We need a compact vacuum ejector with its valves built in, for the customers who build pick-and-place arms with suction pads. At the moment they pipe up a loose ejector, two valves, a filter and a vacuum switch, and it's heavy, slow to fit and leaky. I want one unit that makes vacuum from compressed air, blows the part off on command, and tells the controller when the part is held. Plan on 20,000 a year, and keep parts and assembly under about 60 euros.

It sits flat against the arm on two M4 screws that pass through it crosswise, 30 mm apart along the arm and 30 mm apart in height. The other side is free. Room is 18 mm wide, 125 mm long and 120 mm high, knobs included, hoses and plugs not. Keep it under 350 g, because the arm carries it. Customers use 1/8 NPTF fittings: air comes in at the narrow front, and the vacuum hose leaves either there or underneath.

Supply is clean, oil-free air at 0.5 MPa. It can sag to 0.25, and the valves must still switch; the machine's relief valve opens at 0.7. At 0.5 MPa I want at least 75 kPa of vacuum and 32 L/min of suction, for no more than 65 L/min of air. It works indoors at 5 to 50 °C. Electrics are 24 V DC, 3 W in total, and with the power off it must use no air. Fitters need to work both functions by hand, trim the blow-off flow, and set two separate vacuum switching points with lamps. Operators must be able to change the filter without tools. Muffle the exhaust.

# The design

**What the arm and the air line ask for**

The tight limits are 18 mm of width, 350 g, and 32 L/min of suction for 65 L/min of air. The valves have two worst cases: 0.25 MPa, where they have least force, and 0.7 MPa, where walls and seals carry most.

**Getting depth and flow from one jet**

1. *A 1.0 mm nozzle throat.* At 0.5 MPa it passes 0.785 mm² × 0.6 MPa absolute × 0.0404/√293 = 1.11 g/s, about 55 L/min. A 1.1 mm throat would take 67 L/min, over the limit.

2. *Two stages.* Deep vacuum needs a narrow first diffuser throat, here 2.1 mm. A single stage would have to pass 55 + 32 = 87 L/min through its 3.46 mm², about 420 m/s at atmospheric density, which is faster than sound. A second throat of 3.2 mm brings that to 180 m/s. A rubber flap lets pad air into stage two at first, then shuts as the vacuum deepens, and stage one finishes alone.

**Fitting it into 18 mm**

3. *Functions stand behind and above each other, never side by side.* An 11.4 mm valve bore beside a 6.8 mm ejector bore, with three 1.5 mm walls, needs 22.7 mm. So the body is 15.5 wide, 60 long and 70 high, with the valves in its top, the filter along its middle and the silencer at the bottom.

4. *The ejector stands upright in its own 11 mm block behind the body.* Nozzle and diffuser are 50 mm long together. Laid lengthwise behind the body they would give 60 + 50 + 22.5 for the switch + 8 for the knob = 140.5 mm. A layer under the body would just fit at 119 mm high, but would cut off the lower vacuum port.

5. *Aluminium A380 for the body.* About 36 cm³ of metal weighs 97 g. Zinc would add some 140 g and take the unit past 350 g.

**Opening a valve with one watt**

6. *Air-piloted poppets.* A direct solenoid on the 3.6 mm seat would face 10.2 mm² × 0.7 MPa = 7 N across a 1 mm stroke, which takes a coil of several watts. Two bought 10 mm pilot valves of 1 W steer supply air instead. They are closed at rest and have push buttons, which also gives the hand operation.

7. *Areas replace springs.* Each stem has an 8.4 mm piston, a 6.4 mm guide and a 3.6 mm seat. Supply air under the guide shuts the valve with up to 32.2 mm² × 0.25 = 8 N. Once it is shut, air on the disc takes back about 12 mm², which leaves 5 N on the seat. Pilot air on the piston holds it open with (55.4 − 32.2) × 0.25 = 5.8 N. Ring drag is estimated at 2 N. The open passage is 10.2 − 4.9 (stem) = 5.3 mm², nearly seven times the nozzle throat. The breathers under the two pistons open on the free side, because on the other side the arm would need a relief to keep them open.

8. *Brass sleeves carry seat and cylinders.* Each drops into the body as a finished cartridge, so the casting needs only simple stepped bores.

9. *Pilot passages lie in the seam between two plates.* Lanes open to a face come straight out of the die and need no cross drilling. The lower plate is moulded PBT-GF30. The upper is zinc: its estimated bow under gasket and air is 0.03 mm, while PBT, about nine times less stiff, would use up most of the gasket's 0.3 mm squeeze.

**Blow-off, filter and switch**

10. *A needle in the valve cover trims the release air.* Four turns of 0.5 mm pitch open it, and a 1 mm pin in the cover, across the needle's waist, stops it at five. Without the pin its ring would seal for seven turns, but much further out the needle would leave its thread, and air at 0.7 MPa could shoot it at the fitter. The air joins on the pad side of the filter, so it need not cross the element to reach the pad.

11. *One knob frees the filter.* An M4 bolt, screwed into a post in the body, clamps the filter cover. After about nine turns the thread is free, and an E-clip on the bolt draws out cover and element together. The cover is of PBT-GF30, because polycarbonate can crack under solvents and then burst under release air.

12. *The switch reads stage-one vacuum* through a hole in the rear cover and a short tube. Two comparators, each with its trimmer, are to drive the outputs and lamps.

13. *The ports are tapped 1/8-27 NPSF,* the straight dryseal thread that takes NPTF fittings, 9.3 mm deep. The supply port's flat floor is at 10.8 mm, 1.5 mm short of the release drilling. The unused lower port gets a plug.

**How each family is made**

At 20,000 a year tooling pays, and the cost aim rules out milling the body from bar or turning the ejector from brass.

- Body: die cast with slides, machined on sealing faces and bores, resin-sealed against pores, painted. It needs drafted cores and 0.4 mm of stock on the top and rear faces.
- Adapter plate and rear cover: zinc die castings with cored pockets.
- Valve cover, filter cover, diffuser block, diffuser, nozzle and plug: moulded PBT-GF30. Ejector seats and the first diffuser throat are reamed and the nozzle throat is drilled, so flow depends little on moulding shrinkage.
- Lamp window in PC, switch case in ABS, grille in acetal: moulded.
- Sleeves, stems, seat cups and needle: turned from bar.
- Tension bolt: cold headed, with the acetal knob moulded over its hexagon.
- Gaskets and check valve: compression-moulded NBR. Felt and seat discs are die cut.
- Switch board: etched FR4 with soldered parts.
- Bought: pilots, pressure sensor and tube, filter element, O-rings, screws, washers, E-clip, needle pin, port plug, cable, grommet and crimp ring.

**Order of assembly**

1. Plug the spare port. Ring and grease stems and sleeves, pass each stem through its sleeve, add disc and cup, rivet the tail, and push the cartridges into the body.
2. Screw the needle into the valve cover and press in its pin from below, where the body then shuts it in. Press the gaskets into valve cover and adapter plate and fix both with four M2 screws.
3. Push diffuser and nozzle into the block from below and weld in the plug.
4. Place gaskets and check valve, then clamp the block under the rear cover with two M2.5 screws.
5. Lay in the felt and snap in the grille.
6. Put the bolt through the filter cover, clip it, add the element and screw it home.
7. Mount the pilots on their gaskets, then the finished switch.
8. Test leakage, vacuum, release and both outputs.

**Check against the brief**

- Width 15.5, length 60 + 11 + 8.5 + 22.5 + 8 = 110, height 70 + 9 + 6.6 + 22.5 = 108.1 mm, against 18, 125 and 120: met, if the M4 screws have button heads, 2.2 mm high (15.5 + 2.2 = 17.7). Socket heads of 4 mm would stand out too far.
- Mass: body 97, rear cover 40, adapter plate 31, pilots 26, the rest about 75, so roughly 270 g. Met by estimate, to be weighed.
- M4 holes 30 by 30 mm apart: met.
- 1/8 NPTF fittings, front and below: met, but the thread is straight, so sealant on the fittings is advised.
- Air use 55 L/min: met by calculation.
- Vacuum about 86 kPa and suction about 38 L/min: estimates, to be tested.
- Switching at 0.25 MPa: about 5 N or more against 2 N of estimated drag. To be tested.
- 0.7 MPa: to be proof tested. Release air into a blocked line may put an estimated 300 kPa on the sensor, whose proof pressure of 400 kPa needs confirming.
- 5 to 50 °C: to be tested, the switch electronics above all.
- 3 W at 24 V: not shown yet. The pilots take 2 × 1 W, and the 0.03 A allowed for the switch adds 0.72 W, 2.72 W in all. The switch's real draw has to be worked out from its circuit, and kept under 1 W.
- No air with power off: met, both valves shut.
- Holding the part through a power cut: missed, the load drops. A second rubber flap, between filter and first stage, must keep the pad's vacuum, with the switch reading on the filter's side of it. The flap's seat and the switch's new tapping have still to be worked out; they are not in the model that follows, and they hold up its release. How long the flap holds, and what it does to suction and to the pressure on the sensor, has to be tested.
- Hand operation, adjustable blow-off, filter change without tools: met.
- Two switching points with lamps: the case has two trimmer holes and a lamp window, and the cable two outputs; the board's circuit is not part of this program and is to be tested.
- Muffled exhaust: felt and grille are there; the noise is to be measured.
- 60 euros: not costed. Die casting, moulded ejector parts and standard pilots serve it, but parts and assembly have to be priced before tools are ordered.

design.py (build123d, millimetres) builds the pieces and their assembly, and ends with product, the parts list, where each made piece names the folder of its shop programs. Its other words: bodies: what moves as one, the first standing still; joins: how the copies of a body hold; joints: a tree, each at 0 in the pose drawn; after: joints that move first; holds_by: the pair that keeps a setting, or hand, or load; stops: copies that meet at the end of a range; followers: pushed along until they touch; cables: drawn only; order: each copy with the way it comes from, and how far; show: about six seconds of the product at work; stands: false if it is held, hung or bolted down; mounted: what a wall, door or bench holds; comes_out: pulls right out; along: threaded on before the wire is fixed; pushed: stays until it is moved on; limbs: a latch, tab or flap that bends as part of its piece; yearly: how many are made in a year; spec: the ratings, loads, sizes and flows of such a product; harnesses: wires and cables with their ends, holds and runs, cut to length. Part 1 of 2:

FILE: design.py
"""Two-stage vacuum ejector with supply and release valves, filter, silencer and vacuum switch."""
from collections import namedtuple
from math import radians, tan

from build123d import *


WIDTH, HEIGHT = 15.5, 70
HALF = WIDTH / 2
BODY_L, BLOCK_L, REAR_L, CASE_L = 60, 11, 8.5, 22.5
REAR_X, CASE_X = BODY_L + BLOCK_L, BODY_L + BLOCK_L + REAR_L
COVER_H, PLATE_H = 9, 6.6  # the pilot passages lie in the seam between these two
PLATE_Z, PILOT_Z = HEIGHT + COVER_H, HEIGHT + COVER_H + PLATE_H
WALL, EDGE, DRAFT, STOCK = 1.5, 0.4, 0.5, 0.4
GASKET_T, CARRIER_T, RECESS, BEAD, BULGE = 1.15, 0.8, 0.9, 1, 0.1  # gaskets are squeezed 22%
PLATE_GASKET_T, PLATE_RECESS = 1.4, 1.1  # taller ribs on both faces of the adapter plate, where passages lie close
GROOVE_W, GLAND, SLIDING_GLAND = 1.4, 0.8, 0.88  # for O-rings of 1 mm cord; all rings are fitted with silicone grease

# Body
# The ports take 1/8 NPTF fittings in the straight dryseal thread 1/8-27 NPSF (ASME B1.20.3), for want of a taper tap
PORT_D, PORT_LEAD, PORT_DRILL, PORT_MOUTH = 9.9, 0.941, 8.7, 11.4
PORT_DEPTH, PORT_FLOOR = 9.3, 10.8  # the standard's 7.9 of full thread and the tap's lead; a flat floor clears the release drop
PORT_CORE, SPARE_CORE = 8.1, 16.6  # as cast, where the cores of the two vacuum ports stay apart
SUPPLY_Z, VACUUM_Z, SPARE_X, PORT_PLUG_L = 62, 10, 13, 6.35
CROSS_HOLES, CROSS_D, CROSS_MOUTH = [(20, 56), (50, 26), (50, 56)], 4.5, 5.3  # two for M4, then the pilot exhaust
FILTER_Z, NOTCH_H, NOTCH_L, NOTCH_R = 36, 33, 7, 2
MARK_Y, MARK_OFF, MARK_SIZE = -5, 19.1, (3, 3.4)  # sunk fields for the ports' letters
MOUTH_W, MOUTH_H, MOUTH_END, FILTER_END, POST_X = 13, 30, 11.5, 41, 32  # filter cavity
GRILLE_X, GRILLE_Z, GRILLE_L, GRILLE_H, GRILLE_GAP = 39, 10.5, 38, 18, 0.6
MUFFLER_L, MUFFLER_H, FELT_T = GRILLE_L - 2 * WALL, GRILLE_H - 2 * WALL, 2
CATCH_D, CATCH_W, CATCH_OFF, CATCH_DEPTH = 10, 2.5, 3.3, 6  # undercuts for the grille's barbs
SLOTS, SLOT_PITCH, SLOT_W, SLOT_LEAN, SLOT_FIELD = 16, 2, 1, 20, (32.4, 12.4)  # no sliver of a 17th slot

# Valves and their passages
RELEASE_X, SUPPLY_X = 28, 44
POPPETS = [(RELEASE_X, 0), (SUPPLY_X, 0)]
FOOT_BORE, COLLAR_BORE, HEAD_BORE, TOP_BORE = 7.8, 9.8, 11.4, 11  # round each sleeve: two in the body, two in the valve cover
PISTON_BORE, GUIDE_BORE, SEAT_BORE, SEAT_LIP = 8.4, 6.4, 3.6, 0.3
CHAMBER_Z, SEAT_Z, SHOULDER_Z, STROKE = 59, 63, 66, 1
SLEEVE_H, LEDGE_Z, CYLINDER_Z, INLET_Z, INLET_D = 14.7, 10.8, 7.3, 5.2, 2.5
CEILING_Z, BREATHER_Z, BREATHER_D = SEAT_Z + SLEEVE_H + 0.1 - HEIGHT, 3.9, 0.8  # in the valve cover, whose ceilings trap the sleeves
STEM_D, DISC_D, DISC_T, CUP_D, CUP_H, CUP_FLOOR, CUP_HOLE, RIVET_D, RIVET_H = 2.5, 5, 1.2, 6, 2.2, 1.1, 1.8, 2.6, 0.5
NEEDLE_Y, NEEDLE_Z = 2, 4
NEEDLE_D, NEEDLE_PITCH, NEEDLE_THREAD, NEEDLE_BORE, NEEDLE_SEAT, NEEDLE_SEAT_X = 4, 0.5, 6.4, 3, 1.5, 14.5
NEEDLE_TURNS, NEEDLE_CONE = 4, 15
NEEDLE_PIN, NEEDLE_PIN_D, NEEDLE_PIN_L = (6.7, NEEDLE_Y + 1.4), 1, 6  # crosses the needle's waist where the ring passes freely
NEEDLE_WAIST, NEEDLE_CATCH = 0.8, 5  # the pin stops the needle so many turns from shut
WELL, RISER, DROP, VENT, PILOT_FEED = (21.5, -2.7), (18, NEEDLE_Y), (13.3, NEEDLE_Y), (50.6, 4.6), (36, 0)
RISER_LEAN, LANE_W, LANE_H, LANE_Y = 35, 1.2, 0.6, 2.4

# Pilot valves
PILOT_X, PILOT_W, PILOT_H, VALVE_L, COIL_L = 2, 10, 12.2, 12, 14.2
PAD_X, PORT_PITCH, PILOT_SCREW_Y, PILOT_NOTCH = 5.4, 3, 3.4, 1.5
BUTTON_X, BUTTON_D, BUTTON_H, BUTTON_TRAVEL = 9.3, 3.5, 3, 0.8
PADS = [PILOT_X + PAD_X, BODY_L - PILOT_X - PAD_X]
PILOT_SCREWS = [(x, y) for x in PADS for y in (-PILOT_SCREW_Y, PILOT_SCREW_Y)]
COVER_SCREWS, COVER_NOTCH = [(x, y) for x in (10, 56) for y in (-5.9, 5.9)], 2.2
REAR_SCREWS, REAR_NOTCH = [(-5.5, 60), (5.5, 22)], 2.8

# Ejector
JET_X, PLUG_W, PLUG_H, FLANGE_W, FLANGE_H = BLOCK_L / 2, 7.2, 8, 0.8, 1.2
JET_OVAL = [(PLUG_W, [(0, -1.6), (0, 1.6)])]  # the bore's mouth, which keys the diffuser's foot so that the windows line up
NOZZLE_Z, NOZZLE_H, NOZZLE_SPIGOT, THROAT, STAGE_THROAT, JET_STOCK, FEED_D = 55, 3, 4, 1, 2.1, 0.05, 3
JET_BORES, JET_MOUTHS, LEAD_IN = [6.8, 6.3, 5.8], [18.4, 37.6, 52.6], 0.8  # stepped, so that each ring clears the seats that it passes
JET_SEALS, JET_DEPTH = [23, 39.8, NOZZLE_Z + NOZZLE_H - GROOVE_W / 2], NOZZLE_Z + NOZZLE_H + 0.3
GATE_FLAT = 2.7  # keeps the nozzle's gate mark off the bore
WINDOW_W, CHECK_DEPTH, CHECK_HINGE, FLAP_T = 7.4, 4, 27.8, 0.8

# Filter and tension bolt
FILTER_W, FILTER_H, FILTER_WALL, FILTER_X, NOSE_L, NOSE_GRIP = 9.8, 26.8, 1.1, 10.5, 4.5, 0.2
BOLT_D, BOLT_PITCH, BOLT_L, BOLT_THREAD, BOLT_BORE, BOLT_SEAL_X, CLIP_X = 4, 0.7, 38, 9, 4.3, 6, 22
BOLT_HEAD_AF, BOLT_HEAD_H, BOLT_NECK, CLIP_D, CLIP_T = 6, 2.5, 3, 3.2, 0.6
KNOB_D, KNOB_TIP_D, KNOB_L, KNOB_RIBS = 12.4, 8.6, 8, 12

# Vacuum switch, from the case's open face
CASE_H, LAMP = 70.5, 5
TRIMMER_XS, TRIMMER_Y, TRIMMER_HOLE = (5.7, 13.5), -4.2, 3.8
CABLE_X, CABLE_Y, CABLE_D, GROMMET_HOLE = 5.8, 3.2, 3.8, 5
CASE_SCREWS, CASE_SINK, WASHER_D, WASHER_T = [(3.8, 7.5), (3.8, 45.5)], 2.3, 5, 0.3
BOARD_Y, BOARD_T, BOARD_GAP = -0.6, 1, 0.3
SENSOR_X, SENSOR_Z, SENSOR_L, NIPPLE_L, NIPPLE_OFF, NIPPLE_H = 8.6, 45.5, 9, 3.5, 1.8, 2.7
TUBE_AT, TUBE_D, TUBE_L, SOCKET_L = (BOARD_Y - BOARD_T - NIPPLE_H, SENSOR_Z + NIPPLE_OFF), 3.2, 8, 5

# Passages in the gasket faces, each a width and its way; width 0 only ties a gasket's loops together
GALLERY = [(3, [WELL, POPPETS[0]]), (4, POPPETS)]
COVER_WAYS = GALLERY + [(HEAD_BORE + 0.2, [p]) for p in POPPETS] + [
    (3.2, [RISER]), (2.2, [DROP]), (1.8, [VENT]), (0, [DROP, RISER, POPPETS[0]]), (0, [POPPETS[1], VENT])]
LANES = [(LANE_W, way) for way in (
    [(PADS[0] + PORT_PITCH, 0), (PADS[1] - PORT_PITCH, 0)],  # supply to both pilots
    [(PADS[0], 0), (PADS[0] + 1.5, -LANE_Y), (RELEASE_X, -LANE_Y)],  # release pilot to its piston
    [(PADS[1], 0), (PADS[1] - 1.5, -LANE_Y), (SUPPLY_X, -LANE_Y)],  # supply pilot to its piston
    [(PADS[0] - PORT_PITCH, 0), (PADS[0] - 1.5, LANE_Y), (PADS[1] + 1.5, LANE_Y), (PADS[1] + PORT_PITCH, 0)],  # exhaust
    [(VENT[0], LANE_Y), VENT])]
LANE_HOLES = [PILOT_FEED, VENT, (RELEASE_X, -LANE_Y), (SUPPLY_X, -LANE_Y)]
PAD_PORTS, PAD_W = (-PORT_PITCH, 0, PORT_PITCH), 3.9
PAD_WAYS = [(1.6, [(x, 0)]) for x in PAD_PORTS]
DRIVE, STAGE_1 = (5, [(0, 61.8), (0, 65)]), (WINDOW_W, [(0, 45.2), (0, 48.8)])
STAGE_2, EXHAUST = (WINDOW_W, [(0, 32.2), (0, 33.8)]), (WINDOW_W, [(0, 13), (0, 14.5)])
CHECK = (WINDOW_W, [(0, 28.2), STAGE_2[1][1]])
BLOCK_WAYS = [DRIVE, STAGE_1, CHECK, EXHAUST, (0, [EXHAUST[1][0], DRIVE[1][0]])]

# The body's faces, with z out of the metal except on FAR, where it points in, and what is drilled from each
TOP = Plane.XY.offset(HEIGHT)
BOTTOM = Plane((0, 0, 0), x_dir=(1, 0, 0), z_dir=(0, 0, -1))
FRONT = Plane((0, 0, 0), x_dir=(0, 0, 1), z_dir=(-1, 0, 0))
REAR = Plane((BODY_L, 0, 0), x_dir=(0, 0, 1), z_dir=(1, 0, 0))
NEAR, FAR = Plane.XZ.offset(HALF), Plane.XZ.offset(-HALF)
SLANT = Plane(Pos(*RISER, HEIGHT) * Rot(0, -RISER_LEAN, 0))
Drilling = namedtuple("Drilling", "name at d depth flat thread", defaults=(False, None))  # thread: d, pitch, depth
TOP_HOLES = [Drilling("supply well", [WELL], 3, 8.5),
             Drilling("release drop", [DROP], 2, 20.5),
             Drilling("pilot vent", [VENT], 1.5, 14),
             Drilling("cover screws", COVER_SCREWS, 1.6, 6, thread=(2, 0.4, 5.3))]
SLANT_HOLES = [Drilling("riser spot face", [(0, 0)], 2.5, 1.2, True), Drilling("release riser", [(0, 0)], 2, 12.3)]
FRONT_HOLES = [Drilling("ports", [(SUPPLY_Z, 0), (VACUUM_Z, 0)], PORT_DRILL, PORT_FLOOR, True, thread=(PORT_D, PORT_LEAD, PORT_DEPTH)),
               Drilling("supply feed", [(SUPPLY_Z, WELL[1])], 3, 22),
               Drilling("post", [(FILTER_Z, 0)], 3.3, BOLT_L + 2.3, thread=(BOLT_D, BOLT_PITCH, BOLT_L + 1.1))]
BOTTOM_HOLES = [Drilling("spare port", [(SPARE_X, 0)], PORT_DRILL, 17, thread=(PORT_D, PORT_LEAD, PORT_DEPTH)),
                Drilling("filter inlet", [(SPARE_X, 0)], 5.5, 23)]
REAR_HOLES = [Drilling("drive air", [(61.3, 0.8)], 3, 13.5),
              Drilling("first stage", [(45.3, 0)], 5, 20),
              Drilling("second stage", [(32.5, 0)], 4.5, 17.5, True),
              Drilling("exhaust", [(13.5, 0)], 7, 5),
              Drilling("rear screws", [(z, -y) for y, z in REAR_SCREWS], 2.05, 6.8, thread=(2.5, 0.45, 6))]
NEAR_HOLES = [Drilling("cross holes", CROSS_HOLES, CROSS_D, WIDTH + 0.5)]
BODY_CORING = [(FAR, (35, 55), (21, 4), 12), (FAR, (36, 61), (4.4, 4.4), 12), (FAR, (49, 38.4), (11, 3.6), 12),
               (FAR, (45.2, 21.6), (5, 3.4), 11), (FAR, (17.6, 62), (4, 4.6), 7.5), (FAR, (9.5, 54.8), (3, 3.2), 10),
               (TOP.offset(STOCK), (56.4, 0), (3.8, 6), -6), (TOP.offset(STOCK), (15.5, -3.6), (5.6, 4.6), -5.2),
               (REAR.offset(STOCK), (56, 0), (3.6, 7), -6.5)]

# Tapped holes of the other pieces, each with its face
NEEDLE_TAP = FRONT, Drilling("needle", [(NEEDLE_Z, NEEDLE_Y)], 3.5, 7.2, thread=(NEEDLE_D, NEEDLE_PITCH, NEEDLE_THREAD))
PLATE_TOP = Plane.XY.offset(PLATE_H)
PLATE_HOLES = [Drilling("pilot ports", [(pad + x, 0) for pad in PADS for x in PAD_PORTS], 1.1, 5.2),
               Drilling("pilot screws", PILOT_SCREWS, 1.25, 4.4, thread=(1.6, 0.35, 3.85))]
CASE_TAP = Plane.YZ.offset(REAR_L), Drilling("switch screws", CASE_SCREWS, 1.6, 6, thread=(2, 0.4, 5.2))

UP = (Align.CENTER, Align.CENTER, Align.MIN)
DOWN = (Align.CENTER, Align.CENTER, Align.MAX)
ALONG_X = Rot(0, 90, 0)


def drilled(face, *holes):
    """The room that drills and taps take out below a face."""
    with BuildPart() as room:
        for hole in holes:
            for at in hole.at:
                with Locations(face * Pos(at)):
                    Cylinder(hole.d / 2, 2 * hole.depth)
                    if hole.thread:
                        Cylinder(hole.thread[0] / 2, 2 * hole.thread[2])
                    if not hole.flat:
                        with Locations((0, 0, -hole.depth)):
                            Cone(0, hole.d / 2, 0.3 * hole.d, align=DOWN)
    return room.part


def tracks(ways, grow=0):
    """The outline of round-ended passages, wider by grow on each side."""
    with BuildSketch() as outline:
        for width, way in ways:
            if (w := width + 2 * grow) <= 0:
                continue
            if len(way) == 1:
                with Locations(way):
                    Circle(w / 2)
            for a, b in zip(way, way[1:]):
                SlotCenterPoint((Vector(a) + Vector(b)) / 2, b, w)
    return outline.sketch


def turned(outline):
    """A solid of revolution about z, from (radius, z) corners."""
    with BuildPart() as solid:
        with BuildSketch(Plane.XZ):
            Polygon(*outline, align=None)
        revolve(axis=Axis.Z)
    return solid.part


def groove(r, bore, z, gland=GLAND, width=GROOVE_W):
    """The corners of an O-ring groove at z, on a land of radius r that runs in bore."""
    root, low, high = bore / 2 - gland, z - width / 2, z + width / 2
    return [(r, low), (root, low), (root, high), (r, high)]


def make_body_casting():
    with BuildPart() as body:
        Box(BODY_L + STOCK, WIDTH, HEIGHT + STOCK, align=(Align.MIN, Align.CENTER, Align.MIN))
        chamfer(body.edges().filter_by(Axis.Z).group_by(Axis.X)[0] + body.edges().filter_by(Axis.X).group_by(Axis.Z)[0], EDGE)
        with BuildSketch(Plane.YZ):  # notch
            with Locations((0, FILTER_Z)):
                Rectangle(2 * WIDTH, NOTCH_H - 2 * STOCK)
        extrude(amount=NOTCH_L - STOCK, taper=4, mode=Mode.SUBTRACT)
        with BuildSketch(Plane.YZ.offset(NOTCH_L - STOCK)):  # filter cavity
            with Locations((0, FILTER_Z)):
                SlotOverall(MOUTH_H - 0.6, MOUTH_W - 0.6, rotation=90)
        extrude(amount=FILTER_END - NOTCH_L + STOCK, taper=1.7, mode=Mode.SUBTRACT)
        rib = turned([(0, 0), (1, 0), (0.8, 20), (0, 25)])  # four of these keep a loose element in line with the cover's nose
        with Locations(FRONT.offset(-FILTER_END) * Pos(FILTER_Z, 0)):
            for across in ((FILTER_H + 2.3, 0, 2, 1), (0, FILTER_W + 2.3, 1, 2)):
                with GridLocations(*across):
                    add(rib)
        with BuildSketch(FRONT):
            with Locations((FILTER_Z - MARK_OFF, MARK_Y), (FILTER_Z + MARK_OFF, MARK_Y)):
                Rectangle(*MARK_SIZE)
        extrude(amount=-0.2, taper=15, mode=Mode.SUBTRACT)
        with BuildSketch(FRONT.offset(-FILTER_END)):  # post for the tension bolt
            with Locations((FILTER_Z, 0)):
                Circle(3.5)
        extrude(amount=FILTER_END - POST_X, taper=3)
        with BuildSketch(FRONT.offset(-FILTER_END)):  # way to the second stage
            with Locations((29.2, 0)):
                Circle(3)
        extrude(amount=-5, taper=4.5, mode=Mode.SUBTRACT)
        for face, port, depth in ((FRONT, FRONT_HOLES[0], PORT_CORE), (BOTTOM, BOTTOM_HOLES[0], SPARE_CORE)):
            with BuildSketch(face):
                with Locations(port.at):
                    Circle(PORT_DRILL / 2 - 0.25)
            extrude(amount=-depth, taper=3.1, mode=Mode.SUBTRACT)
        for bore, floor in ((COLLAR_BORE, SHOULDER_Z), (FOOT_BORE + 0.4, CHAMBER_Z)):
            with BuildSketch(TOP.offset(STOCK)):
                with Locations(POPPETS):
                    Circle(bore / 2 - 0.25)
            extrude(amount=floor - HEIGHT, taper=3, mode=Mode.SUBTRACT)
        for way, depth in zip(GALLERY, (3.9, 3.4)):
            with BuildSketch(TOP.offset(STOCK)):
                add(tracks([way]))
            extrude(amount=-depth, taper=5, mode=Mode.SUBTRACT)
        for way, depth, taper, grow in ((STAGE_1, 17.4, 2.3, 0), (CHECK, CHECK_DEPTH, 5, -0.25)):
            with BuildSketch(Plane.YZ.offset(BODY_L + STOCK)):
                add(tracks([way], grow))
            extrude(amount=-depth, taper=taper, mode=Mode.SUBTRACT)
        for size, depth in (((GRILLE_L, GRILLE_H), WALL), ((MUFFLER_L, MUFFLER_H), WIDTH - 2)):  # silencer pocket
            with BuildSketch(NEAR):
                with Locations((GRILLE_X, GRILLE_Z)):
                    RectangleRounded(*size, min(depth / 5, 2))
            extrude(amount=-depth, taper=2.6, mode=Mode.SUBTRACT)
        fillet(body.edges(Select.LAST).group_by(Axis.Y)[-1], 1)
        with BuildSketch(FAR.offset(2)):  # posts under the felt
            with Locations((GRILLE_X, GRILLE_Z)):
                with GridLocations(MUFFLER_L / 2, 0, 2, 1):
                    Circle(2.5)
        extrude(amount=WIDTH - 2 - WALL - 0.85 * FELT_T, taper=3)
        for face, at, size, depth in BODY_CORING:
            with BuildSketch(face):
                with Locations(at):
                    RectangleRounded(*size, 1.2)
            extrude(amount=depth, taper=3, mode=Mode.SUBTRACT)
        pin = turned([(0, 0), (CROSS_MOUTH / 2, 0), (2, -0.65), (1.55, -HALF), (2, 0.65 - WIDTH), (CROSS_MOUTH / 2, -WIDTH), (0, -WIDTH)])
        with Locations([NEAR * Pos(at) for at in CROSS_HOLES]):
            add(pin, mode=Mode.SUBTRACT)
    return body.part


def make_body():
    with BuildPart() as body:
        add(make_body_casting())
        for face in (TOP, REAR):
            split(bisect_by=face, keep=Keep.BOTTOM)
        chamfer(body.edges().filter_by(Axis.X).group_by(Axis.Z)[-1].sort_by(SortBy.LENGTH)[-2:], EDGE)
        with BuildSketch(Plane.XZ):
            with Locations((0, FILTER_Z)):
                RectangleRounded(2 * NOTCH_L, NOTCH_H, NOTCH_R)
        extrude(amount=HALF, both=True, mode=Mode.SUBTRACT)
        with BuildSketch(FRONT):  # seat of the filter cover's ring
            with Locations((FILTER_Z, 0)):
                SlotOverall(MOUTH_H, MOUTH_W)
        extrude(amount=-MOUTH_END, mode=Mode.SUBTRACT)
        with BuildSketch(FRONT.offset(EDGE - NOTCH_L)):  # its lead-in
            with Locations((FILTER_Z, 0)):
                SlotOverall(MOUTH_H + 4 * EDGE, MOUTH_W + 4 * EDGE)
        extrude(amount=-1, taper=45, mode=Mode.SUBTRACT)
        with BuildSketch(Plane.YZ.offset(BODY_L)):  # seat of the check valve
            add(tracks([CHECK]))
        extrude(amount=-CHECK_DEPTH, mode=Mode.SUBTRACT)
        with Locations([TOP * Pos(at) for at in POPPETS]):
            CounterBoreHole(FOOT_BORE / 2, COLLAR_BORE / 2, HEIGHT - SHOULDER_Z, HEIGHT - CHAMBER_Z)
        with Locations([(*at, SHOULDER_Z) for at in POPPETS]):  # lead-in for the sleeve's ring
            Cone(FOOT_BORE / 2, FOOT_BORE / 2 + 0.3, 0.3, align=DOWN, mode=Mode.SUBTRACT)
        with Locations([NEAR * Pos(GRILLE_X, GRILLE_Z + off, -CATCH_DEPTH) for off in (-CATCH_OFF, CATCH_OFF)]):
            Cylinder(CATCH_D / 2, CATCH_W, align=DOWN, mode=Mode.SUBTRACT)
        for face, holes in ((TOP, TOP_HOLES), (SLANT, SLANT_HOLES), (FRONT, FRONT_HOLES),
                            (BOTTOM, BOTTOM_HOLES), (REAR, REAR_HOLES), (NEAR, NEAR_HOLES)):
            add(drilled(face, *holes), mode=Mode.SUBTRACT)
        with Locations(FRONT * Pos(SUPPLY_Z, 0), FRONT * Pos(VACUUM_Z, 0), BOTTOM * Pos(SPARE_X, 0)):
            Cone(PORT_MOUTH / 2 - 1, PORT_MOUTH / 2, 1, align=DOWN, mode=Mode.SUBTRACT)
    return body.part


def make_gasket(ways, thickness=GASKET_T, holes=None, pips=0):
    """A flat carrier, open along the passages or only at holes, with a sealing rib on both faces round each passage.
    Pips on its edge grip the recess, so that the gasket stays in it during assembly."""
    with BuildPart() as gasket:
        with BuildSketch():
            add(outline := tracks(ways, BEAD))
            for n in range(pips):
                with Locations(outline.face().outer_wire() @ ((n + 0.5) / pips)):
                    Circle(2.5 * BULGE)
            add(tracks(holes or ways), mode=Mode.SUBTRACT)
        extrude(amount=CARRIER_T / 2, both=True)
        passages = [way for way in ways if way[0]]
        with BuildSketch():
            add(tracks(passages, BEAD - 0.15))
            add(tracks(passages, 0.15), mode=Mode.SUBTRACT)
        extrude(amount=thickness / 2, both=True)
    return gasket.part


def make_cover_gasket():
    return make_gasket(COVER_WAYS, pips=12)


def make_plate_gasket():
    """The carrier runs on under the lanes, so that pressure cannot push the ribs between them aside."""
    return make_gasket(LANES + [(0, [(x, 0) for x in PADS])], PLATE_GASKET_T, [(LANE_W, [at]) for at in LANE_HOLES], pips=12)


def make_pilot_gasket():
    return make_gasket(PAD_WAYS, PLATE_GASKET_T)


def make_block_gasket():
    return make_gasket(BLOCK_WAYS, pips=20)


def needle_hole(start=0):
    """The needle's ring clears the thread's crests, and a cone leads it into its bore."""
    tap, bore, seat = NEEDLE_TAP[1], NEEDLE_BORE / 2, NEEDLE_SEAT / 2
    return Pos(0, NEEDLE_Y, NEEDLE_Z) * ALONG_X * turned([
        (0, start), (tap.d / 2, start), (tap.d / 2, tap.depth), (bore, tap.depth + LEAD_IN), (bore, NEEDLE_SEAT_X),
        (seat, NEEDLE_SEAT_X), (seat, RISER[0]), (0, RISER[0])])


def make_cover_moulding():
    head, top, step = HEAD_BORE / 2, TOP_BORE / 2, BREATHER_Z + 0.5  # stepped, so that the top ring clears the breather
    with BuildPart() as cover:
        with BuildSketch():
            RectangleRounded(BODY_L, WIDTH, EDGE, align=(Align.MIN, Align.CENTER))
        extrude(amount=COVER_H, taper=DRAFT)
        with BuildSketch():
            add(tracks(COVER_WAYS, BEAD + BULGE))
        extrude(amount=RECESS, mode=Mode.SUBTRACT)
        with Locations(POPPETS):
            add(turned([(0, RECESS), (head + 0.2, RECESS), (head, RECESS + 0.5), (head, step), (top, step + LEAD_IN),
                        (top, CEILING_Z), (0, CEILING_Z)]), mode=Mode.SUBTRACT)
        with BuildSketch(Plane.XY.offset(COVER_H - 2)):  # coring
            for x, y, length, width in ((4.5, -3.8, 5.6, 4.4), (15.2, -3.8, 5.4, 4.4), (56.3, 0, 3.8, 6), (36, -5.1, 3, 2), (36, 5.1, 3, 2),
                                        (18, 6.1, 8.4, 1), (20.2, -6.3, 2.4, 1), (52.2, -4.4, 2, 3.4)):
                with Locations((x, y)):
                    RectangleRounded(length, width, 0.45)
        extrude(amount=2 - COVER_H, taper=-DRAFT, mode=Mode.SUBTRACT)
        with Locations(COVER_SCREWS):
            Hole(1.1)
        with Locations(LANE_HOLES):
            Hole(LANE_W / 2)
        with Locations(RISER, DROP):
            Cylinder(1, NEEDLE_Z + 1, align=UP, mode=Mode.SUBTRACT)
        add([needle_hole(), drilled(*NEEDLE_TAP)], mode=Mode.SUBTRACT)
    return cover.part


def make_valve_cover():
    with BuildPart() as cover:
        add(make_cover_moulding())
        with Locations([NEAR * Pos(x, BREATHER_Z) for x, _ in POPPETS]):  # breathers under the pistons, away from the arm
            Cylinder(BREATHER_D / 2, HALF, align=DOWN, mode=Mode.SUBTRACT)
        pin_hole = Drilling("needle pin", [(NEEDLE_PIN[0], -NEEDLE_PIN[1])], NEEDLE_PIN_D - 0.02, NEEDLE_PIN_L + 0.2)
        add(drilled(BOTTOM, pin_hole), mode=Mode.SUBTRACT)
    return cover.part


def make_plate_casting():
    """Of zinc, so that gasket and air bow it only 0.03 between its screws."""
    inset = COVER_H * tan(radians(DRAFT))
    with BuildPart() as plate:
        with BuildSketch():
            with Locations((BODY_L / 2, 0)):
                RectangleRounded(BODY_L - 2 * inset, WIDTH - 2 * inset, EDGE + 0.2)
        extrude(amount=PLATE_H, taper=1.2)
        chamfer(plate.edges().group_by(Axis.Z)[-1], EDGE)
        for grow, depth in ((BEAD + BULGE, PLATE_RECESS), (0, PLATE_RECESS + LANE_H)):
            with BuildSketch():
                add(tracks(LANES, grow))
            extrude(amount=depth, mode=Mode.SUBTRACT)
        with BuildSketch():  # coring along the sides
            add(tracks([(1.9, [(x, y) for x in ends]) for ends in ((2.2, 4.6), (14.2, 46)) for y in (-5.8, 5.8)]))
        extrude(amount=4, taper=3, mode=Mode.SUBTRACT)
        with BuildSketch(PLATE_TOP):
            add(tracks([(4, [(x, y), (x, 2 * y)]) for x, y in COVER_SCREWS]))
        extrude(amount=-COVER_NOTCH, taper=3.5, mode=Mode.SUBTRACT)
        with Locations(COVER_SCREWS):
            Cone(1.2, 1.05, PLATE_H, align=UP, mode=Mode.SUBTRACT)
        with BuildSketch(PLATE_TOP.offset(-PLATE_RECESS)):  # recesses for the pilots' gaskets
            with Locations([(x, 0) for x in PADS]):
                SlotCenterToCenter(2 * PORT_PITCH, PAD_W)
        extrude(amount=PLATE_RECESS, taper=-3, mode=Mode.SUBTRACT)
    return plate.part


def make_adapter_plate():
    with BuildPart() as plate:
        add(make_plate_casting())
        add(drilled(PLATE_TOP, *PLATE_HOLES), mode=Mode.SUBTRACT)
    return plate.part


FOOT_R, COLLAR_R, HEAD_R, TOP_R, NEEDLE_R = FOOT_BORE / 2 - 0.03, *(d / 2 - 0.08 for d in (COLLAR_BORE, HEAD_BORE, TOP_BORE, NEEDLE_BORE))
GUIDE_R, PISTON_R, SEAT_R, STEM_R, TAIL_R = GUIDE_BORE / 2 - 0.03, PISTON_BORE / 2 - 0.04, SEAT_BORE / 2, STEM_D / 2, CUP_HOLE / 2 - 0.02
FOOT_SEAL, HEAD_SEAL, TOP_SEAL, GUIDE_SEAL, PISTON_SEAL, NEEDLE_SEAL = 1.6, 9.2, SLEEVE_H - GROOVE_W / 2, 9.5, 13.1, 10.5
COLLAR, HEAD_Z, GUIDE_Z, PISTON_Z, PISTON_H = SHOULDER_Z - SEAT_Z, HEIGHT - SEAT_Z + 0.3, CYLINDER_Z + STROKE, LEDGE_Z + STROKE + 0.1, 2.4
DISC_Z = 0.15 - DISC_T  # the seat's lip sinks into the disc
CUP_Z = DISC_Z - CUP_FLOOR
SLEEVE_FOOT = [(SEAT_R + SEAT_LIP, 0), (SEAT_R + 2 * SEAT_LIP, SEAT_LIP), (FOOT_R - 0.2, SEAT_LIP), (FOOT_R, SEAT_LIP + 0.2)]
SLEEVE_WAIST = [(3, INLET_Z - 1.5), (3, INLET_Z + 1.4)]
SLEEVE_TOP = [(HEAD_R, LEDGE_Z - 0.4), (TOP_R, LEDGE_Z - 0.4), *groove(TOP_R, TOP_BORE, TOP_SEAL)[:3]]
SLEEVE_OUTSIDE = [*SLEEVE_FOOT, *groove(FOOT_R, FOOT_BORE, FOOT_SEAL), (FOOT_R, COLLAR), (COLLAR_R, COLLAR),
                  (COLLAR_R, SLEEVE_WAIST[0][1]), *SLEEVE_WAIST, (COLLAR_R, SLEEVE_WAIST[1][1]), (COLLAR_R, HEAD_Z), (HEAD_R, HEAD_Z),
                  *groove(HEAD_R, HEAD_BORE, HEAD_SEAL), *SLEEVE_TOP]
SLEEVE_INSIDE = [(PISTON_BORE / 2 + 0.15, SLEEVE_H), (PISTON_BORE / 2, SLEEVE_H - 0.5), (PISTON_BORE / 2, LEDGE_Z),
                 (GUIDE_BORE / 2 + 0.2, LEDGE_Z), (GUIDE_BORE / 2, LEDGE_Z - 0.4), (GUIDE_BORE / 2, CYLINDER_Z),
                 (SEAT_R, CYLINDER_Z), (SEAT_R, 0)]
SLEEVE_BREATHER = Drilling("breather under the piston", [(0, LEDGE_Z + 0.1)], BREATHER_D, 1.5)
STEM_WAIST = [(STEM_R, 0.5), (STEM_R, GUIDE_Z)]
STEM_COLLAR = [(STEM_R, DISC_Z), (STEM_R, -0.05), (SEAT_R - 0.25, -0.05), (SEAT_R - 0.25, STEM_WAIST[0][1])]  # clamps the disc
GUIDE_EDGE, PISTON_EDGE = ([(r - 0.1, z), (r, z + 0.1)] for r, z in ((GUIDE_R, GUIDE_Z), (PISTON_R, PISTON_Z)))
GUIDE_GROOVE = groove(GUIDE_R, GUIDE_BORE, GUIDE_SEAL, SLIDING_GLAND)
PISTON_GROOVE = groove(PISTON_R, PISTON_BORE, PISTON_SEAL, SLIDING_GLAND)
STEM_OUTSIDE = [(TAIL_R, DISC_Z), *STEM_COLLAR, *STEM_WAIST, *GUIDE_EDGE, *GUIDE_GROOVE,
                (GUIDE_R, PISTON_Z), *PISTON_EDGE, *PISTON_GROOVE, (PISTON_R, PISTON_Z + PISTON_H)]
RIVET = [(RIVET_D / 2, CUP_Z - RIVET_H), (RIVET_D / 2, CUP_Z), (TAIL_R, CUP_Z)]
CONE_X = NEEDLE_SEAT_X - NEEDLE_TURNS / 2 * NEEDLE_PITCH
NEEDLE_GROOVE = groove(NEEDLE_R, NEEDLE_BORE, NEEDLE_SEAL, gland=0.6, width=1.1)
NEEDLE_STEP_X = NEEDLE_PIN[0] + NEEDLE_PIN_D / 2 + (NEEDLE_CATCH - NEEDLE_TURNS / 2) * NEEDLE_PITCH  # this step meets the pin
NEEDLE_OUTSIDE = [(NEEDLE_D / 2, 0.3), (NEEDLE_D / 2, 4.6), (NEEDLE_WAIST, 5.2), (NEEDLE_WAIST, NEEDLE_STEP_X),
                  (NEEDLE_R, NEEDLE_STEP_X), *NEEDLE_GROOVE,
                  (NEEDLE_R, 11.6), (1, 11.6), *[(NEEDLE_SEAT / 2 - dr, CONE_X + dr / tan(radians(NEEDLE_CONE))) for dr in (-0.25, 0.4)]]
NEEDLE_SLOT_W, NEEDLE_SLOT_END = 0.8, 1.5


def make_poppet_sleeve():
    with BuildPart() as sleeve:
        add(turned(SLEEVE_OUTSIDE + SLEEVE_INSIDE))
        with Locations(Plane.YZ * Pos(0, INLET_Z)):
            Hole(INLET_D / 2)
        add(drilled(Plane.YZ.offset(TOP_R), SLEEVE_BREATHER), mode=Mode.SUBTRACT)
    return sleeve.part


def make_poppet_stem(tail=RIVET):
    """At the lowest supply, 0.25 MPa, air under the guide shuts the valve with 8 N and presses its seat with 5 N;
    pilot air on the larger piston holds it open with 5.8 N. The greased rings drag with about 2 N."""
    return turned([(0, tail[0][1]), *tail, *STEM_OUTSIDE, (0, STEM_OUTSIDE[-1][1])])


def make_seat_disc():
    with BuildPart() as disc:
        Cylinder(DISC_D / 2, DISC_T, align=UP)
        Hole(STEM_R)
    return disc.part


def make_seat_cup():
    """Backs the disc and shuts its rim in."""
    with BuildPart() as cup:
        Cylinder(CUP_D / 2, CUP_H, align=UP)
        with Locations((0, 0, CUP_FLOOR + DISC_T)):
            CounterBoreHole(CUP_HOLE / 2, DISC_D / 2, DISC_T)
    return cup.part


def make_release_needle():
    with BuildPart() as needle:
        add(turned([(0, NEEDLE_OUTSIDE[0][1]), *NEEDLE_OUTSIDE, (0, NEEDLE_OUTSIDE[-1][1])]))
        Box(2 * NEEDLE_D, NEEDLE_SLOT_W, NEEDLE_SLOT_END, align=UP, mode=Mode.SUBTRACT)
    return needle.part


def jet_seats(stock):
    """The corners of the block's stepped bore, from the plug upward, with a lead-in to each seat."""
    radii = [PLUG_W / 2] + [bore / 2 - stock for bore in JET_BORES]
    steps = [corner for wide, r, z in zip(radii, radii[1:], JET_MOUTHS) for corner in ((wide, z), (r, z + LEAD_IN))]
    return [(0, 0), (radii[0], 0), *steps, (radii[-1], JET_DEPTH), (FEED_D / 2, JET_DEPTH), (FEED_D / 2, SUPPLY_Z), (0, SUPPLY_Z)]


def jet_room(stock):
    with BuildPart() as room:
        add(turned(jet_seats(stock)))
        for grow, depth in ((0.02, PLUG_H + 2 * WALL), (FLANGE_W, FLANGE_H)):
            with BuildSketch(Plane.XY.offset(depth)):
                add(tracks(JET_OVAL, grow))
            extrude(amount=-depth, taper=-DRAFT)
    return Pos(JET_X, 0) * room.part


def make_diffuser_block(stock=0):
    with BuildPart() as block:
        with BuildSketch(Plane.YZ):
            RectangleRounded(WIDTH, HEIGHT, EDGE, align=(Align.CENTER, Align.MIN))
        extrude(amount=BLOCK_L, taper=DRAFT)
        with BuildSketch(Plane.YZ):
            add(tracks([DRIVE, STAGE_1, STAGE_2, EXHAUST] + [(2.85, [at]) for at in REAR_SCREWS]))
        extrude(amount=BLOCK_L, taper=DRAFT, mode=Mode.SUBTRACT)
        with BuildSketch(Plane.YZ, Plane.YZ.offset(BLOCK_L - RECESS)):
            add(tracks(BLOCK_WAYS, BEAD + BULGE))
        extrude(amount=RECESS, mode=Mode.SUBTRACT)
        add(jet_room(stock), mode=Mode.SUBTRACT)
    return block.part


def make_diffuser_plug():
    """Welded by ultrasound with its flange on the block's shoulder, so that it leaves the jet 0.3 of end play; it carries 19 N."""
    # drawn as welded, without the bead that melts
    with BuildPart() as plug:
        for grow, height in ((FLANGE_W - 0.05, FLANGE_H), (0.1, PLUG_H)):
            with BuildSketch():
                add(tracks(JET_OVAL, grow))
            extrude(amount=height, taper=DRAFT)
        with BuildSketch():
            add(tracks(JET_OVAL, -WALL))
        extrude(amount=PLUG_H - WALL, taper=1, mode=Mode.SUBTRACT)
        fillet(plug.edges(Select.LAST).group_by(Axis.Z)[-1], 0.5)
    return plug.part


def make_nozzle(stock=0):
    """Narrows to the throat and widens again, for a supersonic jet."""
    land, root, spigot = JET_BORES[2] / 2 - 0.08, JET_BORES[2] / 2 - GLAND, NOZZLE_SPIGOT / 2 - 0.05
    step = NOZZLE_H - GROOVE_W
    with BuildPart() as nozzle:
        add(turned([(1.4, -4.7), (spigot, -2.5), (spigot, 0), (land, 0), (land, step), (root, step), (root, NOZZLE_H),
                    (1.6, NOZZLE_H), (THROAT / 2 - stock, -1.2), (THROAT / 2 - stock, -2), (0.75, -4.7)]))
        split(bisect_by=Plane.YZ.offset(GATE_FLAT), keep=Keep.BOTTOM)
    return nozzle.part


def diffuser_bore(stock=0):
    throat = STAGE_THROAT / 2 - stock
    return [(NOZZLE_SPIGOT / 2, NOZZLE_Z), (NOZZLE_SPIGOT / 2, 52), (1.5, 49), (throat, 47.5), (throat, 42), (1.3, 35),  # first stage
            (1.6, 32), (1.7, 21), (2.3, 15), (2.4, PLUG_H)]  # second stage


def make_diffuser(stock=0):
    """Both stages in one tube, each a throat and a widening cone, with a suction window above it.
    By calculation, 54 L/min of air at 0.5 MPa gives -86 kPa in the first throat, of 4.4 times the nozzle's area."""
    lands, outside = [bore / 2 - 0.08 for bore in JET_BORES], []
    for land, above, bore, z in zip(lands, lands[1:], JET_BORES, JET_SEALS):
        outside += [*groove(land, bore, z), (land, z + 2), (above, z + 2)]
    with BuildPart() as tube:
        add(turned([(lands[0], PLUG_H), *outside, (lands[2], NOZZLE_Z), *diffuser_bore(stock)]))
        with BuildSketch(Plane.XY.offset(PLUG_H)):  # oval foot
            add(tracks(JET_OVAL, -0.08))
            Circle(3, mode=Mode.SUBTRACT)
        extrude(amount=FLANGE_H)
        with BuildSketch(Plane.YZ):
            add(tracks([(3.6, [(0, 50.4), (0, 51)]), (3.8, [(0, 32.6), (0, 33.6)]), (4, [(0, 11.5), (0, 14.5)])], -0.05))
        extrude(amount=lands[0], both=True, taper=-1, mode=Mode.SUBTRACT)
    return tube.part


def make_check_valve():
    """A flap on a foot that the diffuser block squeezes against the body."""
    with BuildPart() as valve:
        with BuildSketch():
            add(tracks([CHECK], -0.5))
        extrude(amount=FLAP_T)
        with BuildSketch():
            add(tracks([CHECK], -0.05))
            Rectangle(WIDTH, 2 * CHECK_HINGE, mode=Mode.INTERSECT)
        extrude(amount=CHECK_DEPTH + RECESS + 0.8)
    return valve.part


def make_rear_cover():
    back = Plane.YZ.offset(REAR_L)
    with BuildPart() as cover:
        with BuildSketch(Plane.YZ):
            RectangleRounded(WIDTH, HEIGHT, EDGE, align=(Align.CENTER, Align.MIN))
        extrude(amount=REAR_L, taper=1)
        with BuildSketch(back):  # coring
            for y, z, width, height in ((-2.4, 14, 7, 24), (0, 34.5, 11.8, 14), (2.5, 58.8, 7, 18.6), (4.5, 14, 3, 7), (0.8, SENSOR_Z, 2.2, 4.6)):
                with Locations((y, z)):
                    RectangleRounded(width, height, 1)
        extrude(amount=2.5 - REAR_L, taper=2.5, mode=Mode.SUBTRACT)
        fillet(cover.edges(Select.LAST).group_by(Axis.X)[0], 0.5)
        with BuildSketch(back):
            add(tracks([(5.3, [(y, z), (2 * y, z)]) for y, z in REAR_SCREWS]))
        extrude(amount=-REAR_NOTCH, taper=3.5, mode=Mode.SUBTRACT)
        with BuildSketch(Plane.YZ):
            with Locations(REAR_SCREWS):
                Circle(1.35)
        extrude(amount=REAR_L - 1, taper=-1.5, mode=Mode.SUBTRACT)
        with BuildSketch(Plane.YZ):  # sensing hole
            with Locations((TUBE_AT[0] + 1.1, TUBE_AT[1])):
                Circle(0.7)
        extrude(amount=REAR_L - SOCKET_L, taper=1.5, mode=Mode.SUBTRACT)
        with Locations(back * Pos(TUBE_AT)):  # tapered socket for the sensor's tube, with a lead-in
            add(turned([(0, 0), (TUBE_D / 2 + 0.5, 0), (TUBE_D / 2 - 0.1, -1), (TUBE_D / 2 - 0.25, -SOCKET_L), (0, -SOCKET_L)]),
                mode=Mode.SUBTRACT)
        add(drilled(*CASE_TAP), mode=Mode.SUBTRACT)
    return cover.part


COVER_SEAL_X, NOSE_X = NOTCH_L + 1.5, FILTER_X + NOSE_L


def make_filter_cover():
    with BuildPart() as cover:
        with BuildSketch(Plane.YZ):
            Rectangle(WIDTH, NOTCH_H - 0.2)
        extrude(amount=NOTCH_L, taper=DRAFT)
        fillet(cover.edges().group_by(Axis.X)[-1].sort_by(SortBy.LENGTH)[:2], NOTCH_R)
        with BuildSketch(Plane.YZ):  # spigot
            SlotOverall(MOUTH_H - 0.2, MOUTH_W - 0.2, rotation=90)
        extrude(amount=FILTER_X)
        with BuildSketch(Plane.YZ.offset(COVER_SEAL_X)):
            SlotOverall(MOUTH_H, MOUTH_W, rotation=90)
            SlotOverall(MOUTH_H - 2 * GLAND, MOUTH_W - 2 * GLAND, rotation=90, mode=Mode.SUBTRACT)
        extrude(amount=GROOVE_W / 2, both=True, mode=Mode.SUBTRACT)
        with BuildSketch(Plane.YZ.offset(FILTER_X)):  # nose that grips the element's bore, and its lead-in
            SlotOverall(FILTER_H - 2 * FILTER_WALL + NOSE_GRIP, FILTER_W - 2 * FILTER_WALL + NOSE_GRIP, rotation=90)
        extrude(amount=NOSE_L - 2)
        extrude(cover.faces().sort_by(Axis.X)[-1], amount=2, taper=24)
        with BuildSketch(Plane.YZ.offset(FILTER_X)) as quarters:  # of the nose there stay a boss and two blades
            with GridLocations(HALF + WALL, FILTER_H / 2 + BOLT_BORE + 2 * WALL, 2, 2):
                Rectangle(HALF, FILTER_H / 2)
        extrude(amount=NOSE_L, taper=-DRAFT, mode=Mode.SUBTRACT)
        with BuildSketch(Plane.YZ.offset(FILTER_X)):  # coring
            add(quarters.sketch_local)
            SlotOverall(FILTER_H - 2 * FILTER_WALL, FILTER_W - 2 * FILTER_WALL, rotation=90, mode=Mode.INTERSECT)
        extrude(amount=2.5 - FILTER_X, taper=DRAFT, mode=Mode.SUBTRACT)
        with BuildSketch(Plane.YZ):
            Circle(BOLT_BORE / 2 - 0.05)
        extrude(amount=NOSE_X, taper=-DRAFT, mode=Mode.SUBTRACT)
        with Locations(Plane.YZ):  # lead-in for the bolt's ring
            Cone(BOLT_BORE / 2 + 0.3, BOLT_BORE / 2 - 0.1, LEAD_IN, align=UP, mode=Mode.SUBTRACT)
    return cover.part


def make_tension_bolt():
    r = BOLT_D / 2
    with BuildPart() as bolt:
        add(turned([(0, -BOLT_NECK), (r, -BOLT_NECK), *groove(r, BOLT_BORE, BOLT_SEAL_X), (r, CLIP_X), (CLIP_D / 2, CLIP_X),
                    (CLIP_D / 2, CLIP_X + CLIP_T + 0.1), (r, CLIP_X + CLIP_T + 0.1), (r, BOLT_L), (0, BOLT_L)]))
        with BuildSketch(Plane.XY.offset(-BOLT_NECK)):  # the hexagon takes the knob's torque
            RegularPolygon(BOLT_HEAD_AF / 2, 6, major_radius=False)
        extrude(amount=-BOLT_HEAD_H)
    return bolt.part


def make_knob():
    base, tip = KNOB_D / 2, KNOB_TIP_D / 2
    with BuildPart() as knob:
        add(turned([(0, 0), (base, 0), (base, -1), (tip, -KNOB_L), (0, -KNOB_L)]))
        with BuildSketch(Plane.XZ):  # the ribs run out into the cone without a step
            Polygon((tip - 1, -KNOB_L), (tip + 0.5, -KNOB_L), (base - 0.3, -2.5), (base - 0.3, -1.5), (tip - 1, -1.5), align=None)
        rib = extrude(amount=0.55, both=True, mode=Mode.PRIVATE)
        with PolarLocations(0, KNOB_RIBS, 180 / KNOB_RIBS):
            add(rib)
        add(make_tension_bolt(), mode=Mode.SUBTRACT)
    return knob.part


LEG_W, LEG_T, LEG_OUT, BARB = 4, 0.9, 7.1, 0.6  # the grille's snap legs
BARB_BACK, PRY_X, PRY_SIZE = 40, 5, (4, 1.6, 0.6)  # the barbs' backs slope, so a blade under the edge lifts the grille out


def make_silencer_grille():
    with BuildPart() as grille:
        with BuildSketch(mode=Mode.PRIVATE) as slots:
            with Locations((-1.4, 0)):
                with GridLocations(SLOT_PITCH, 0, SLOTS, 1):
                    Rectangle(SLOT_W, GRILLE_H, rotation=-SLOT_LEAN)
            Rectangle(*SLOT_FIELD, mode=Mode.INTERSECT)
        with BuildSketch():
            Rectangle(GRILLE_L - 2 * GRILLE_GAP, GRILLE_H - 2 * GRILLE_GAP)
            add(slots.sketch, mode=Mode.SUBTRACT)
        extrude(amount=-WALL)
        with Locations((0, 0, -WALL)):
            with GridLocations(2 * PRY_X, GRILLE_H - 2 * GRILLE_GAP, 2, 2):
                Box(*PRY_SIZE, align=UP, mode=Mode.SUBTRACT)
        inner, hook, end = LEG_OUT - LEG_T, 0.15 - CATCH_DEPTH, -CATCH_DEPTH - 2.3
        crest = hook - BARB / tan(radians(BARB_BACK))
        with BuildSketch(Plane.YZ):
            Polygon((inner, -WALL), (inner, end), (LEG_OUT - 0.1, end), (LEG_OUT + BARB, crest - 0.3), (LEG_OUT + BARB, crest),
                    (LEG_OUT, hook), (LEG_OUT, -WALL), align=None)
            mirror(about=Plane.YZ)
        extrude(amount=LEG_W / 2, both=True)
    return grille.part


def make_silencer_felt():
    with BuildPart() as felt:
        with BuildSketch():
            RectangleRounded(MUFFLER_L - 0.2, MUFFLER_H - 0.2, 2)
            with GridLocations(0, MUFFLER_H, 1, 2):
                Rectangle(LEG_W, MUFFLER_H - 2 * (LEG_OUT - LEG_T), mode=Mode.SUBTRACT)
        extrude(amount=FELT_T)
    return felt.part


LAMP_FACE = Plane(Pos(CASE_L - LAMP / 2, 0, CASE_H - LAMP / 2) * Rot(0, 45, 0))


def light_guide(play):
    """The lamp window's stub, which passes through the case's slanted wall."""
    with BuildPart() as guide:
        with Locations(LAMP_FACE.origin - (0.6, 0, 0)):
            Box(2.4 - play, 10 - play, 2 * LAMP)
        split(bisect_by=LAMP_FACE, keep=Keep.BOTTOM)
        split(bisect_by=LAMP_FACE.offset(-WALL))
    return guide.part


def case_room():
    with BuildPart() as room:
        with BuildSketch(Plane.YZ):
            with Locations((0, CASE_H / 2)):
                RectangleRounded(WIDTH - 2 * WALL, CASE_H - 2 * WALL, 0.6)
        extrude(amount=CASE_L - WALL, taper=DRAFT)
        split(bisect_by=LAMP_FACE.offset(-WALL), keep=Keep.BOTTOM)
        with BuildSketch(Plane.YZ):  # screw tubes, and ribs that guide the board
            add(tracks([(WASHER_D + 2, [(y, z), (HALF, z)]) for y, z in CASE_SCREWS]))
            with Locations((BOARD_Y - BOARD_T / 2, CASE_H / 2)):
                with GridLocations(BOARD_T + 1.45, CASE_H - 2 * WALL, 2, 2):
                    Rectangle(1, 2)
        extrude(amount=CASE_L, taper=-DRAFT, mode=Mode.SUBTRACT)
    return room.part


def make_switch_case():
    with BuildPart() as case:
        with BuildSketch(Plane.YZ):
            RectangleRounded(WIDTH, CASE_H, EDGE + 0.2, align=(Align.CENTER, Align.MIN))
        extrude(amount=CASE_L, taper=DRAFT)
        fillet(case.edges().group_by(Axis.X)[-1], EDGE)
        split(bisect_by=LAMP_FACE, keep=Keep.BOTTOM)
        add([case_room(), light_guide(0)], mode=Mode.SUBTRACT)
        for radius, depth in ((WASHER_D / 2 + 0.1, CASE_SINK), (1.15, -CASE_L)):
            with BuildSketch(Plane.YZ.offset(CASE_L - CASE_SINK)):
                with Locations(CASE_SCREWS):
                    Circle(radius)
            extrude(amount=depth, taper=-DRAFT, mode=Mode.SUBTRACT)
        with BuildSketch(Plane.XY.offset(CASE_H)):
            with Locations([(x, TRIMMER_Y) for x in TRIMMER_XS]):
                Circle(TRIMMER_HOLE / 2)
            with Locations((CABLE_X, CABLE_Y)):
                Circle(GROMMET_HOLE / 2)
        extrude(amount=-2 * WALL, mode=Mode.SUBTRACT)
    return case.part


def make_lamp_window():
    with BuildPart() as window:
        with BuildSketch(Plane.XY.offset(CASE_H - LAMP)):
            Rectangle(2 * CASE_L, WIDTH - 0.3)
        extrude(amount=LAMP - 0.15, taper=DRAFT)
        fillet(window.edges().sort_by(Axis.Z)[4:], EDGE)
        split(bisect_by=LAMP_FACE)
        add(light_guide(0.1))
    return window.part


BOARD_L, BOARD_TOP = CASE_L - WALL - 0.1, CASE_H - WALL - BOARD_GAP
BOARD_OUTLINE = [(0.1, WALL + BOARD_GAP), (BOARD_L, WALL + BOARD_GAP), (BOARD_L, BOARD_TOP - 4.2), (BOARD_L - 4.2, BOARD_TOP), (0.1, BOARD_TOP)]


def make_switch_board():
    with BuildPart() as board:
        with BuildSketch():
            Polygon(*BOARD_OUTLINE, align=None)
        extrude(amount=BOARD_T)
    return board.part


# Bought parts
# The pilots' ports and screws, the sensor's barbs, and the sizes of element and grommet are estimated

def make_sensor():
    """A wide SOIC-14 (JEDEC MS-013) with two barbed ports along the board: one goes to the vacuum, the other stays open."""
    with BuildPart() as sensor:
        Box(SENSOR_L, 7.5, 4.2, align=UP)
        with Locations(Location((-SENSOR_L / 2, 0, NIPPLE_H), (0, -90, 0))):
            with GridLocations(0, 2 * NIPPLE_OFF, 1, 2):
                add(turned([(0.45, 0), (0.9, 0), (0.9, 1.8), (1.1, 1.8), (0.8, NIPPLE_L), (0.45, NIPPLE_L)]))
        with GridLocations(1.27, 8.8, 7, 2):
            Box(0.4, 1.5, 0.3, align=UP)
    return sensor.part


def make_ring(d, bore, length):
    with BuildPart() as ring:
        Cylinder(d / 2, length, align=UP)
        Hole(bore / 2)
    return ring.part


def make_pilot_valve():
    with BuildPart() as valve:
        Box(VALVE_L, PILOT_W, PILOT_H, align=(Align.MIN, Align.CENTER, Align.MIN))
        with BuildSketch(Plane.XY.offset(PILOT_H)):
            add(tracks([(3.5, [(PAD_X, y), (PAD_X, 2 * y)]) for y in (-PILOT_SCREW_Y, PILOT_SCREW_Y)]))
        extrude(amount=-PILOT_NOTCH, mode=Mode.SUBTRACT)
        with Locations((PAD_X, 0)):
            with GridLocations(0, 2 * PILOT_SCREW_Y, 1, 2):
                Hole(0.9)
            with GridLocations(PORT_PITCH, 0, 3, 1):  # exhaust, outlet, inlet
                Hole(0.5, 3)
        with Locations((BUTTON_X, 0, PILOT_H)):
            Hole(BUTTON_D / 2 + 0.05, BUTTON_H + BUTTON_TRAVEL)
    return valve.part


def make_pilot_solenoid():
    cap, step, top, socket_l, lamp_l, hood_w = 16.3, 19.9, 22.5, 6.8, 10.6, 8.6
    with BuildPart() as coil:
        with BuildSketch(Plane.XZ):
            Polygon((0, cap), (lamp_l, cap), (lamp_l, step), (socket_l, step), (socket_l, top), (0.8, top), align=None)
        extrude(amount=hood_w / 2, both=True)
        fillet(coil.edges().filter_by(Axis.Y).group_by(Axis.X)[-1].sort_by(Axis.Z)[-1], 1.2)
        fillet([e for e in coil.edges() if abs(e.center().Y) > 1 and e.center().X > socket_l + 0.1 and e.center().Z > cap + 0.1], 0.5)
        with BuildSketch(Plane.XZ):
            Polygon((0, 0), (COIL_L, 0), (COIL_L, PILOT_H), (COIL_L - 0.7, cap), (0, cap), align=None)
        extrude(amount=PILOT_W / 2, both=True)
        with Locations((0, -PILOT_W / 2, PILOT_H), (0, PILOT_W / 2, PILOT_H)):  # seam under the cap
            Box(2 * COIL_L, 0.3, 0.15, mode=Mode.SUBTRACT)
        with Locations((socket_l, 0, top)):  # room for the plug's latch
            Box(2, hood_w - 2, top - step, align=DOWN, mode=Mode.SUBTRACT)
        with Locations((3.3, 0, top - 6)):  # socket and its two pins
            Box(3.6, hood_w - 1.6, 6, align=UP, mode=Mode.SUBTRACT)
            with GridLocations(0, 3, 1, 2):
                Box(0.6, 0.6, 3.5, align=UP)
    return coil.part


def make_pilot_button():
    with BuildPart() as button:
        Cylinder(BUTTON_D / 2, BUTTON_H, align=DOWN)
    return button.part

def make_filter_element():
    # drawn as fitted: the cover squeezes it 0.5 shorter, which seals both ends
    with BuildPart() as element:
        with BuildSketch(Plane.YZ):
            SlotOverall(FILTER_H, FILTER_W, rotation=90)
            offset(amount=-FILTER_WALL, mode=Mode.SUBTRACT)
        extrude(amount=FILTER_END - FILTER_X)
    return element.part


def make_o_ring(bore, cord=1):
    with BuildPart() as ring:
        Torus((bore + cord) / 2, cord / 2)
    return ring.part


def make_filter_o_ring():
    with BuildPart() as ring:
        with BuildSketch(Plane.YZ, mode=Mode.PRIVATE) as oval:
            SlotOverall(MOUTH_H - GLAND, MOUTH_W - GLAND, rotation=90)
        with BuildSketch(Location((0, (MOUTH_W - GLAND) / 2, 0))):
            Circle(0.5)
        sweep(path=oval.sketch.wire())
    return ring.part


def make_pan_screw(d, length, head_d, head_h):
    with BuildPart() as screw:
        Cylinder(head_d / 2, head_h, align=UP)
        fillet(screw.edges().sort_by(Axis.Z)[-1], head_h / 2)
        Cylinder(d / 2, length, align=DOWN)
        with Locations(Pos(0, 0, head_h), Pos(0, 0, head_h) * Rot(0, 0, 90)):
            Box(d, d / 4, 0.6 * head_h, align=DOWN, mode=Mode.SUBTRACT)
    return screw.part


def make_socket_screw(d, length, key, head_d=0):
    head_h = d if head_d else 0
    with BuildPart() as screw:
        Cylinder(d / 2, length, align=DOWN)
        chamfer(screw.edges().sort_by(Axis.Z)[0], d / 10)
        if head_d:
            Cylinder(head_d / 2, head_h, align=UP)
        with BuildSketch(Plane.XY.offset(head_h)):
            RegularPolygon(key / 2, 6, major_radius=False)
        extrude(amount=-0.7 * key, mode=Mode.SUBTRACT)
    return screw.part


def make_needle_pin():
    with BuildPart() as pin:
        Cylinder(NEEDLE_PIN_D / 2, NEEDLE_PIN_L, align=UP)
    return pin.part


def make_e_clip():
    with BuildPart() as clip:
        with BuildSketch():
            Circle(3.5)
            Circle(CLIP_D / 2, mode=Mode.SUBTRACT)
            Rectangle(4, 2.7, align=(Align.MIN, Align.CENTER), mode=Mode.SUBTRACT)
        extrude(amount=CLIP_T)
    return clip.part


def make_grommet():
    bore, neck = CABLE_D / 2 - 0.05, GROMMET_HOLE / 2
    return turned([(bore, 1.5), (2.8, 1.5), (3.1, 0), (neck, 0), (neck, -WALL), (2.9, -WALL), (neck, -WALL - 1.5), (bore, -WALL - 1.5)])
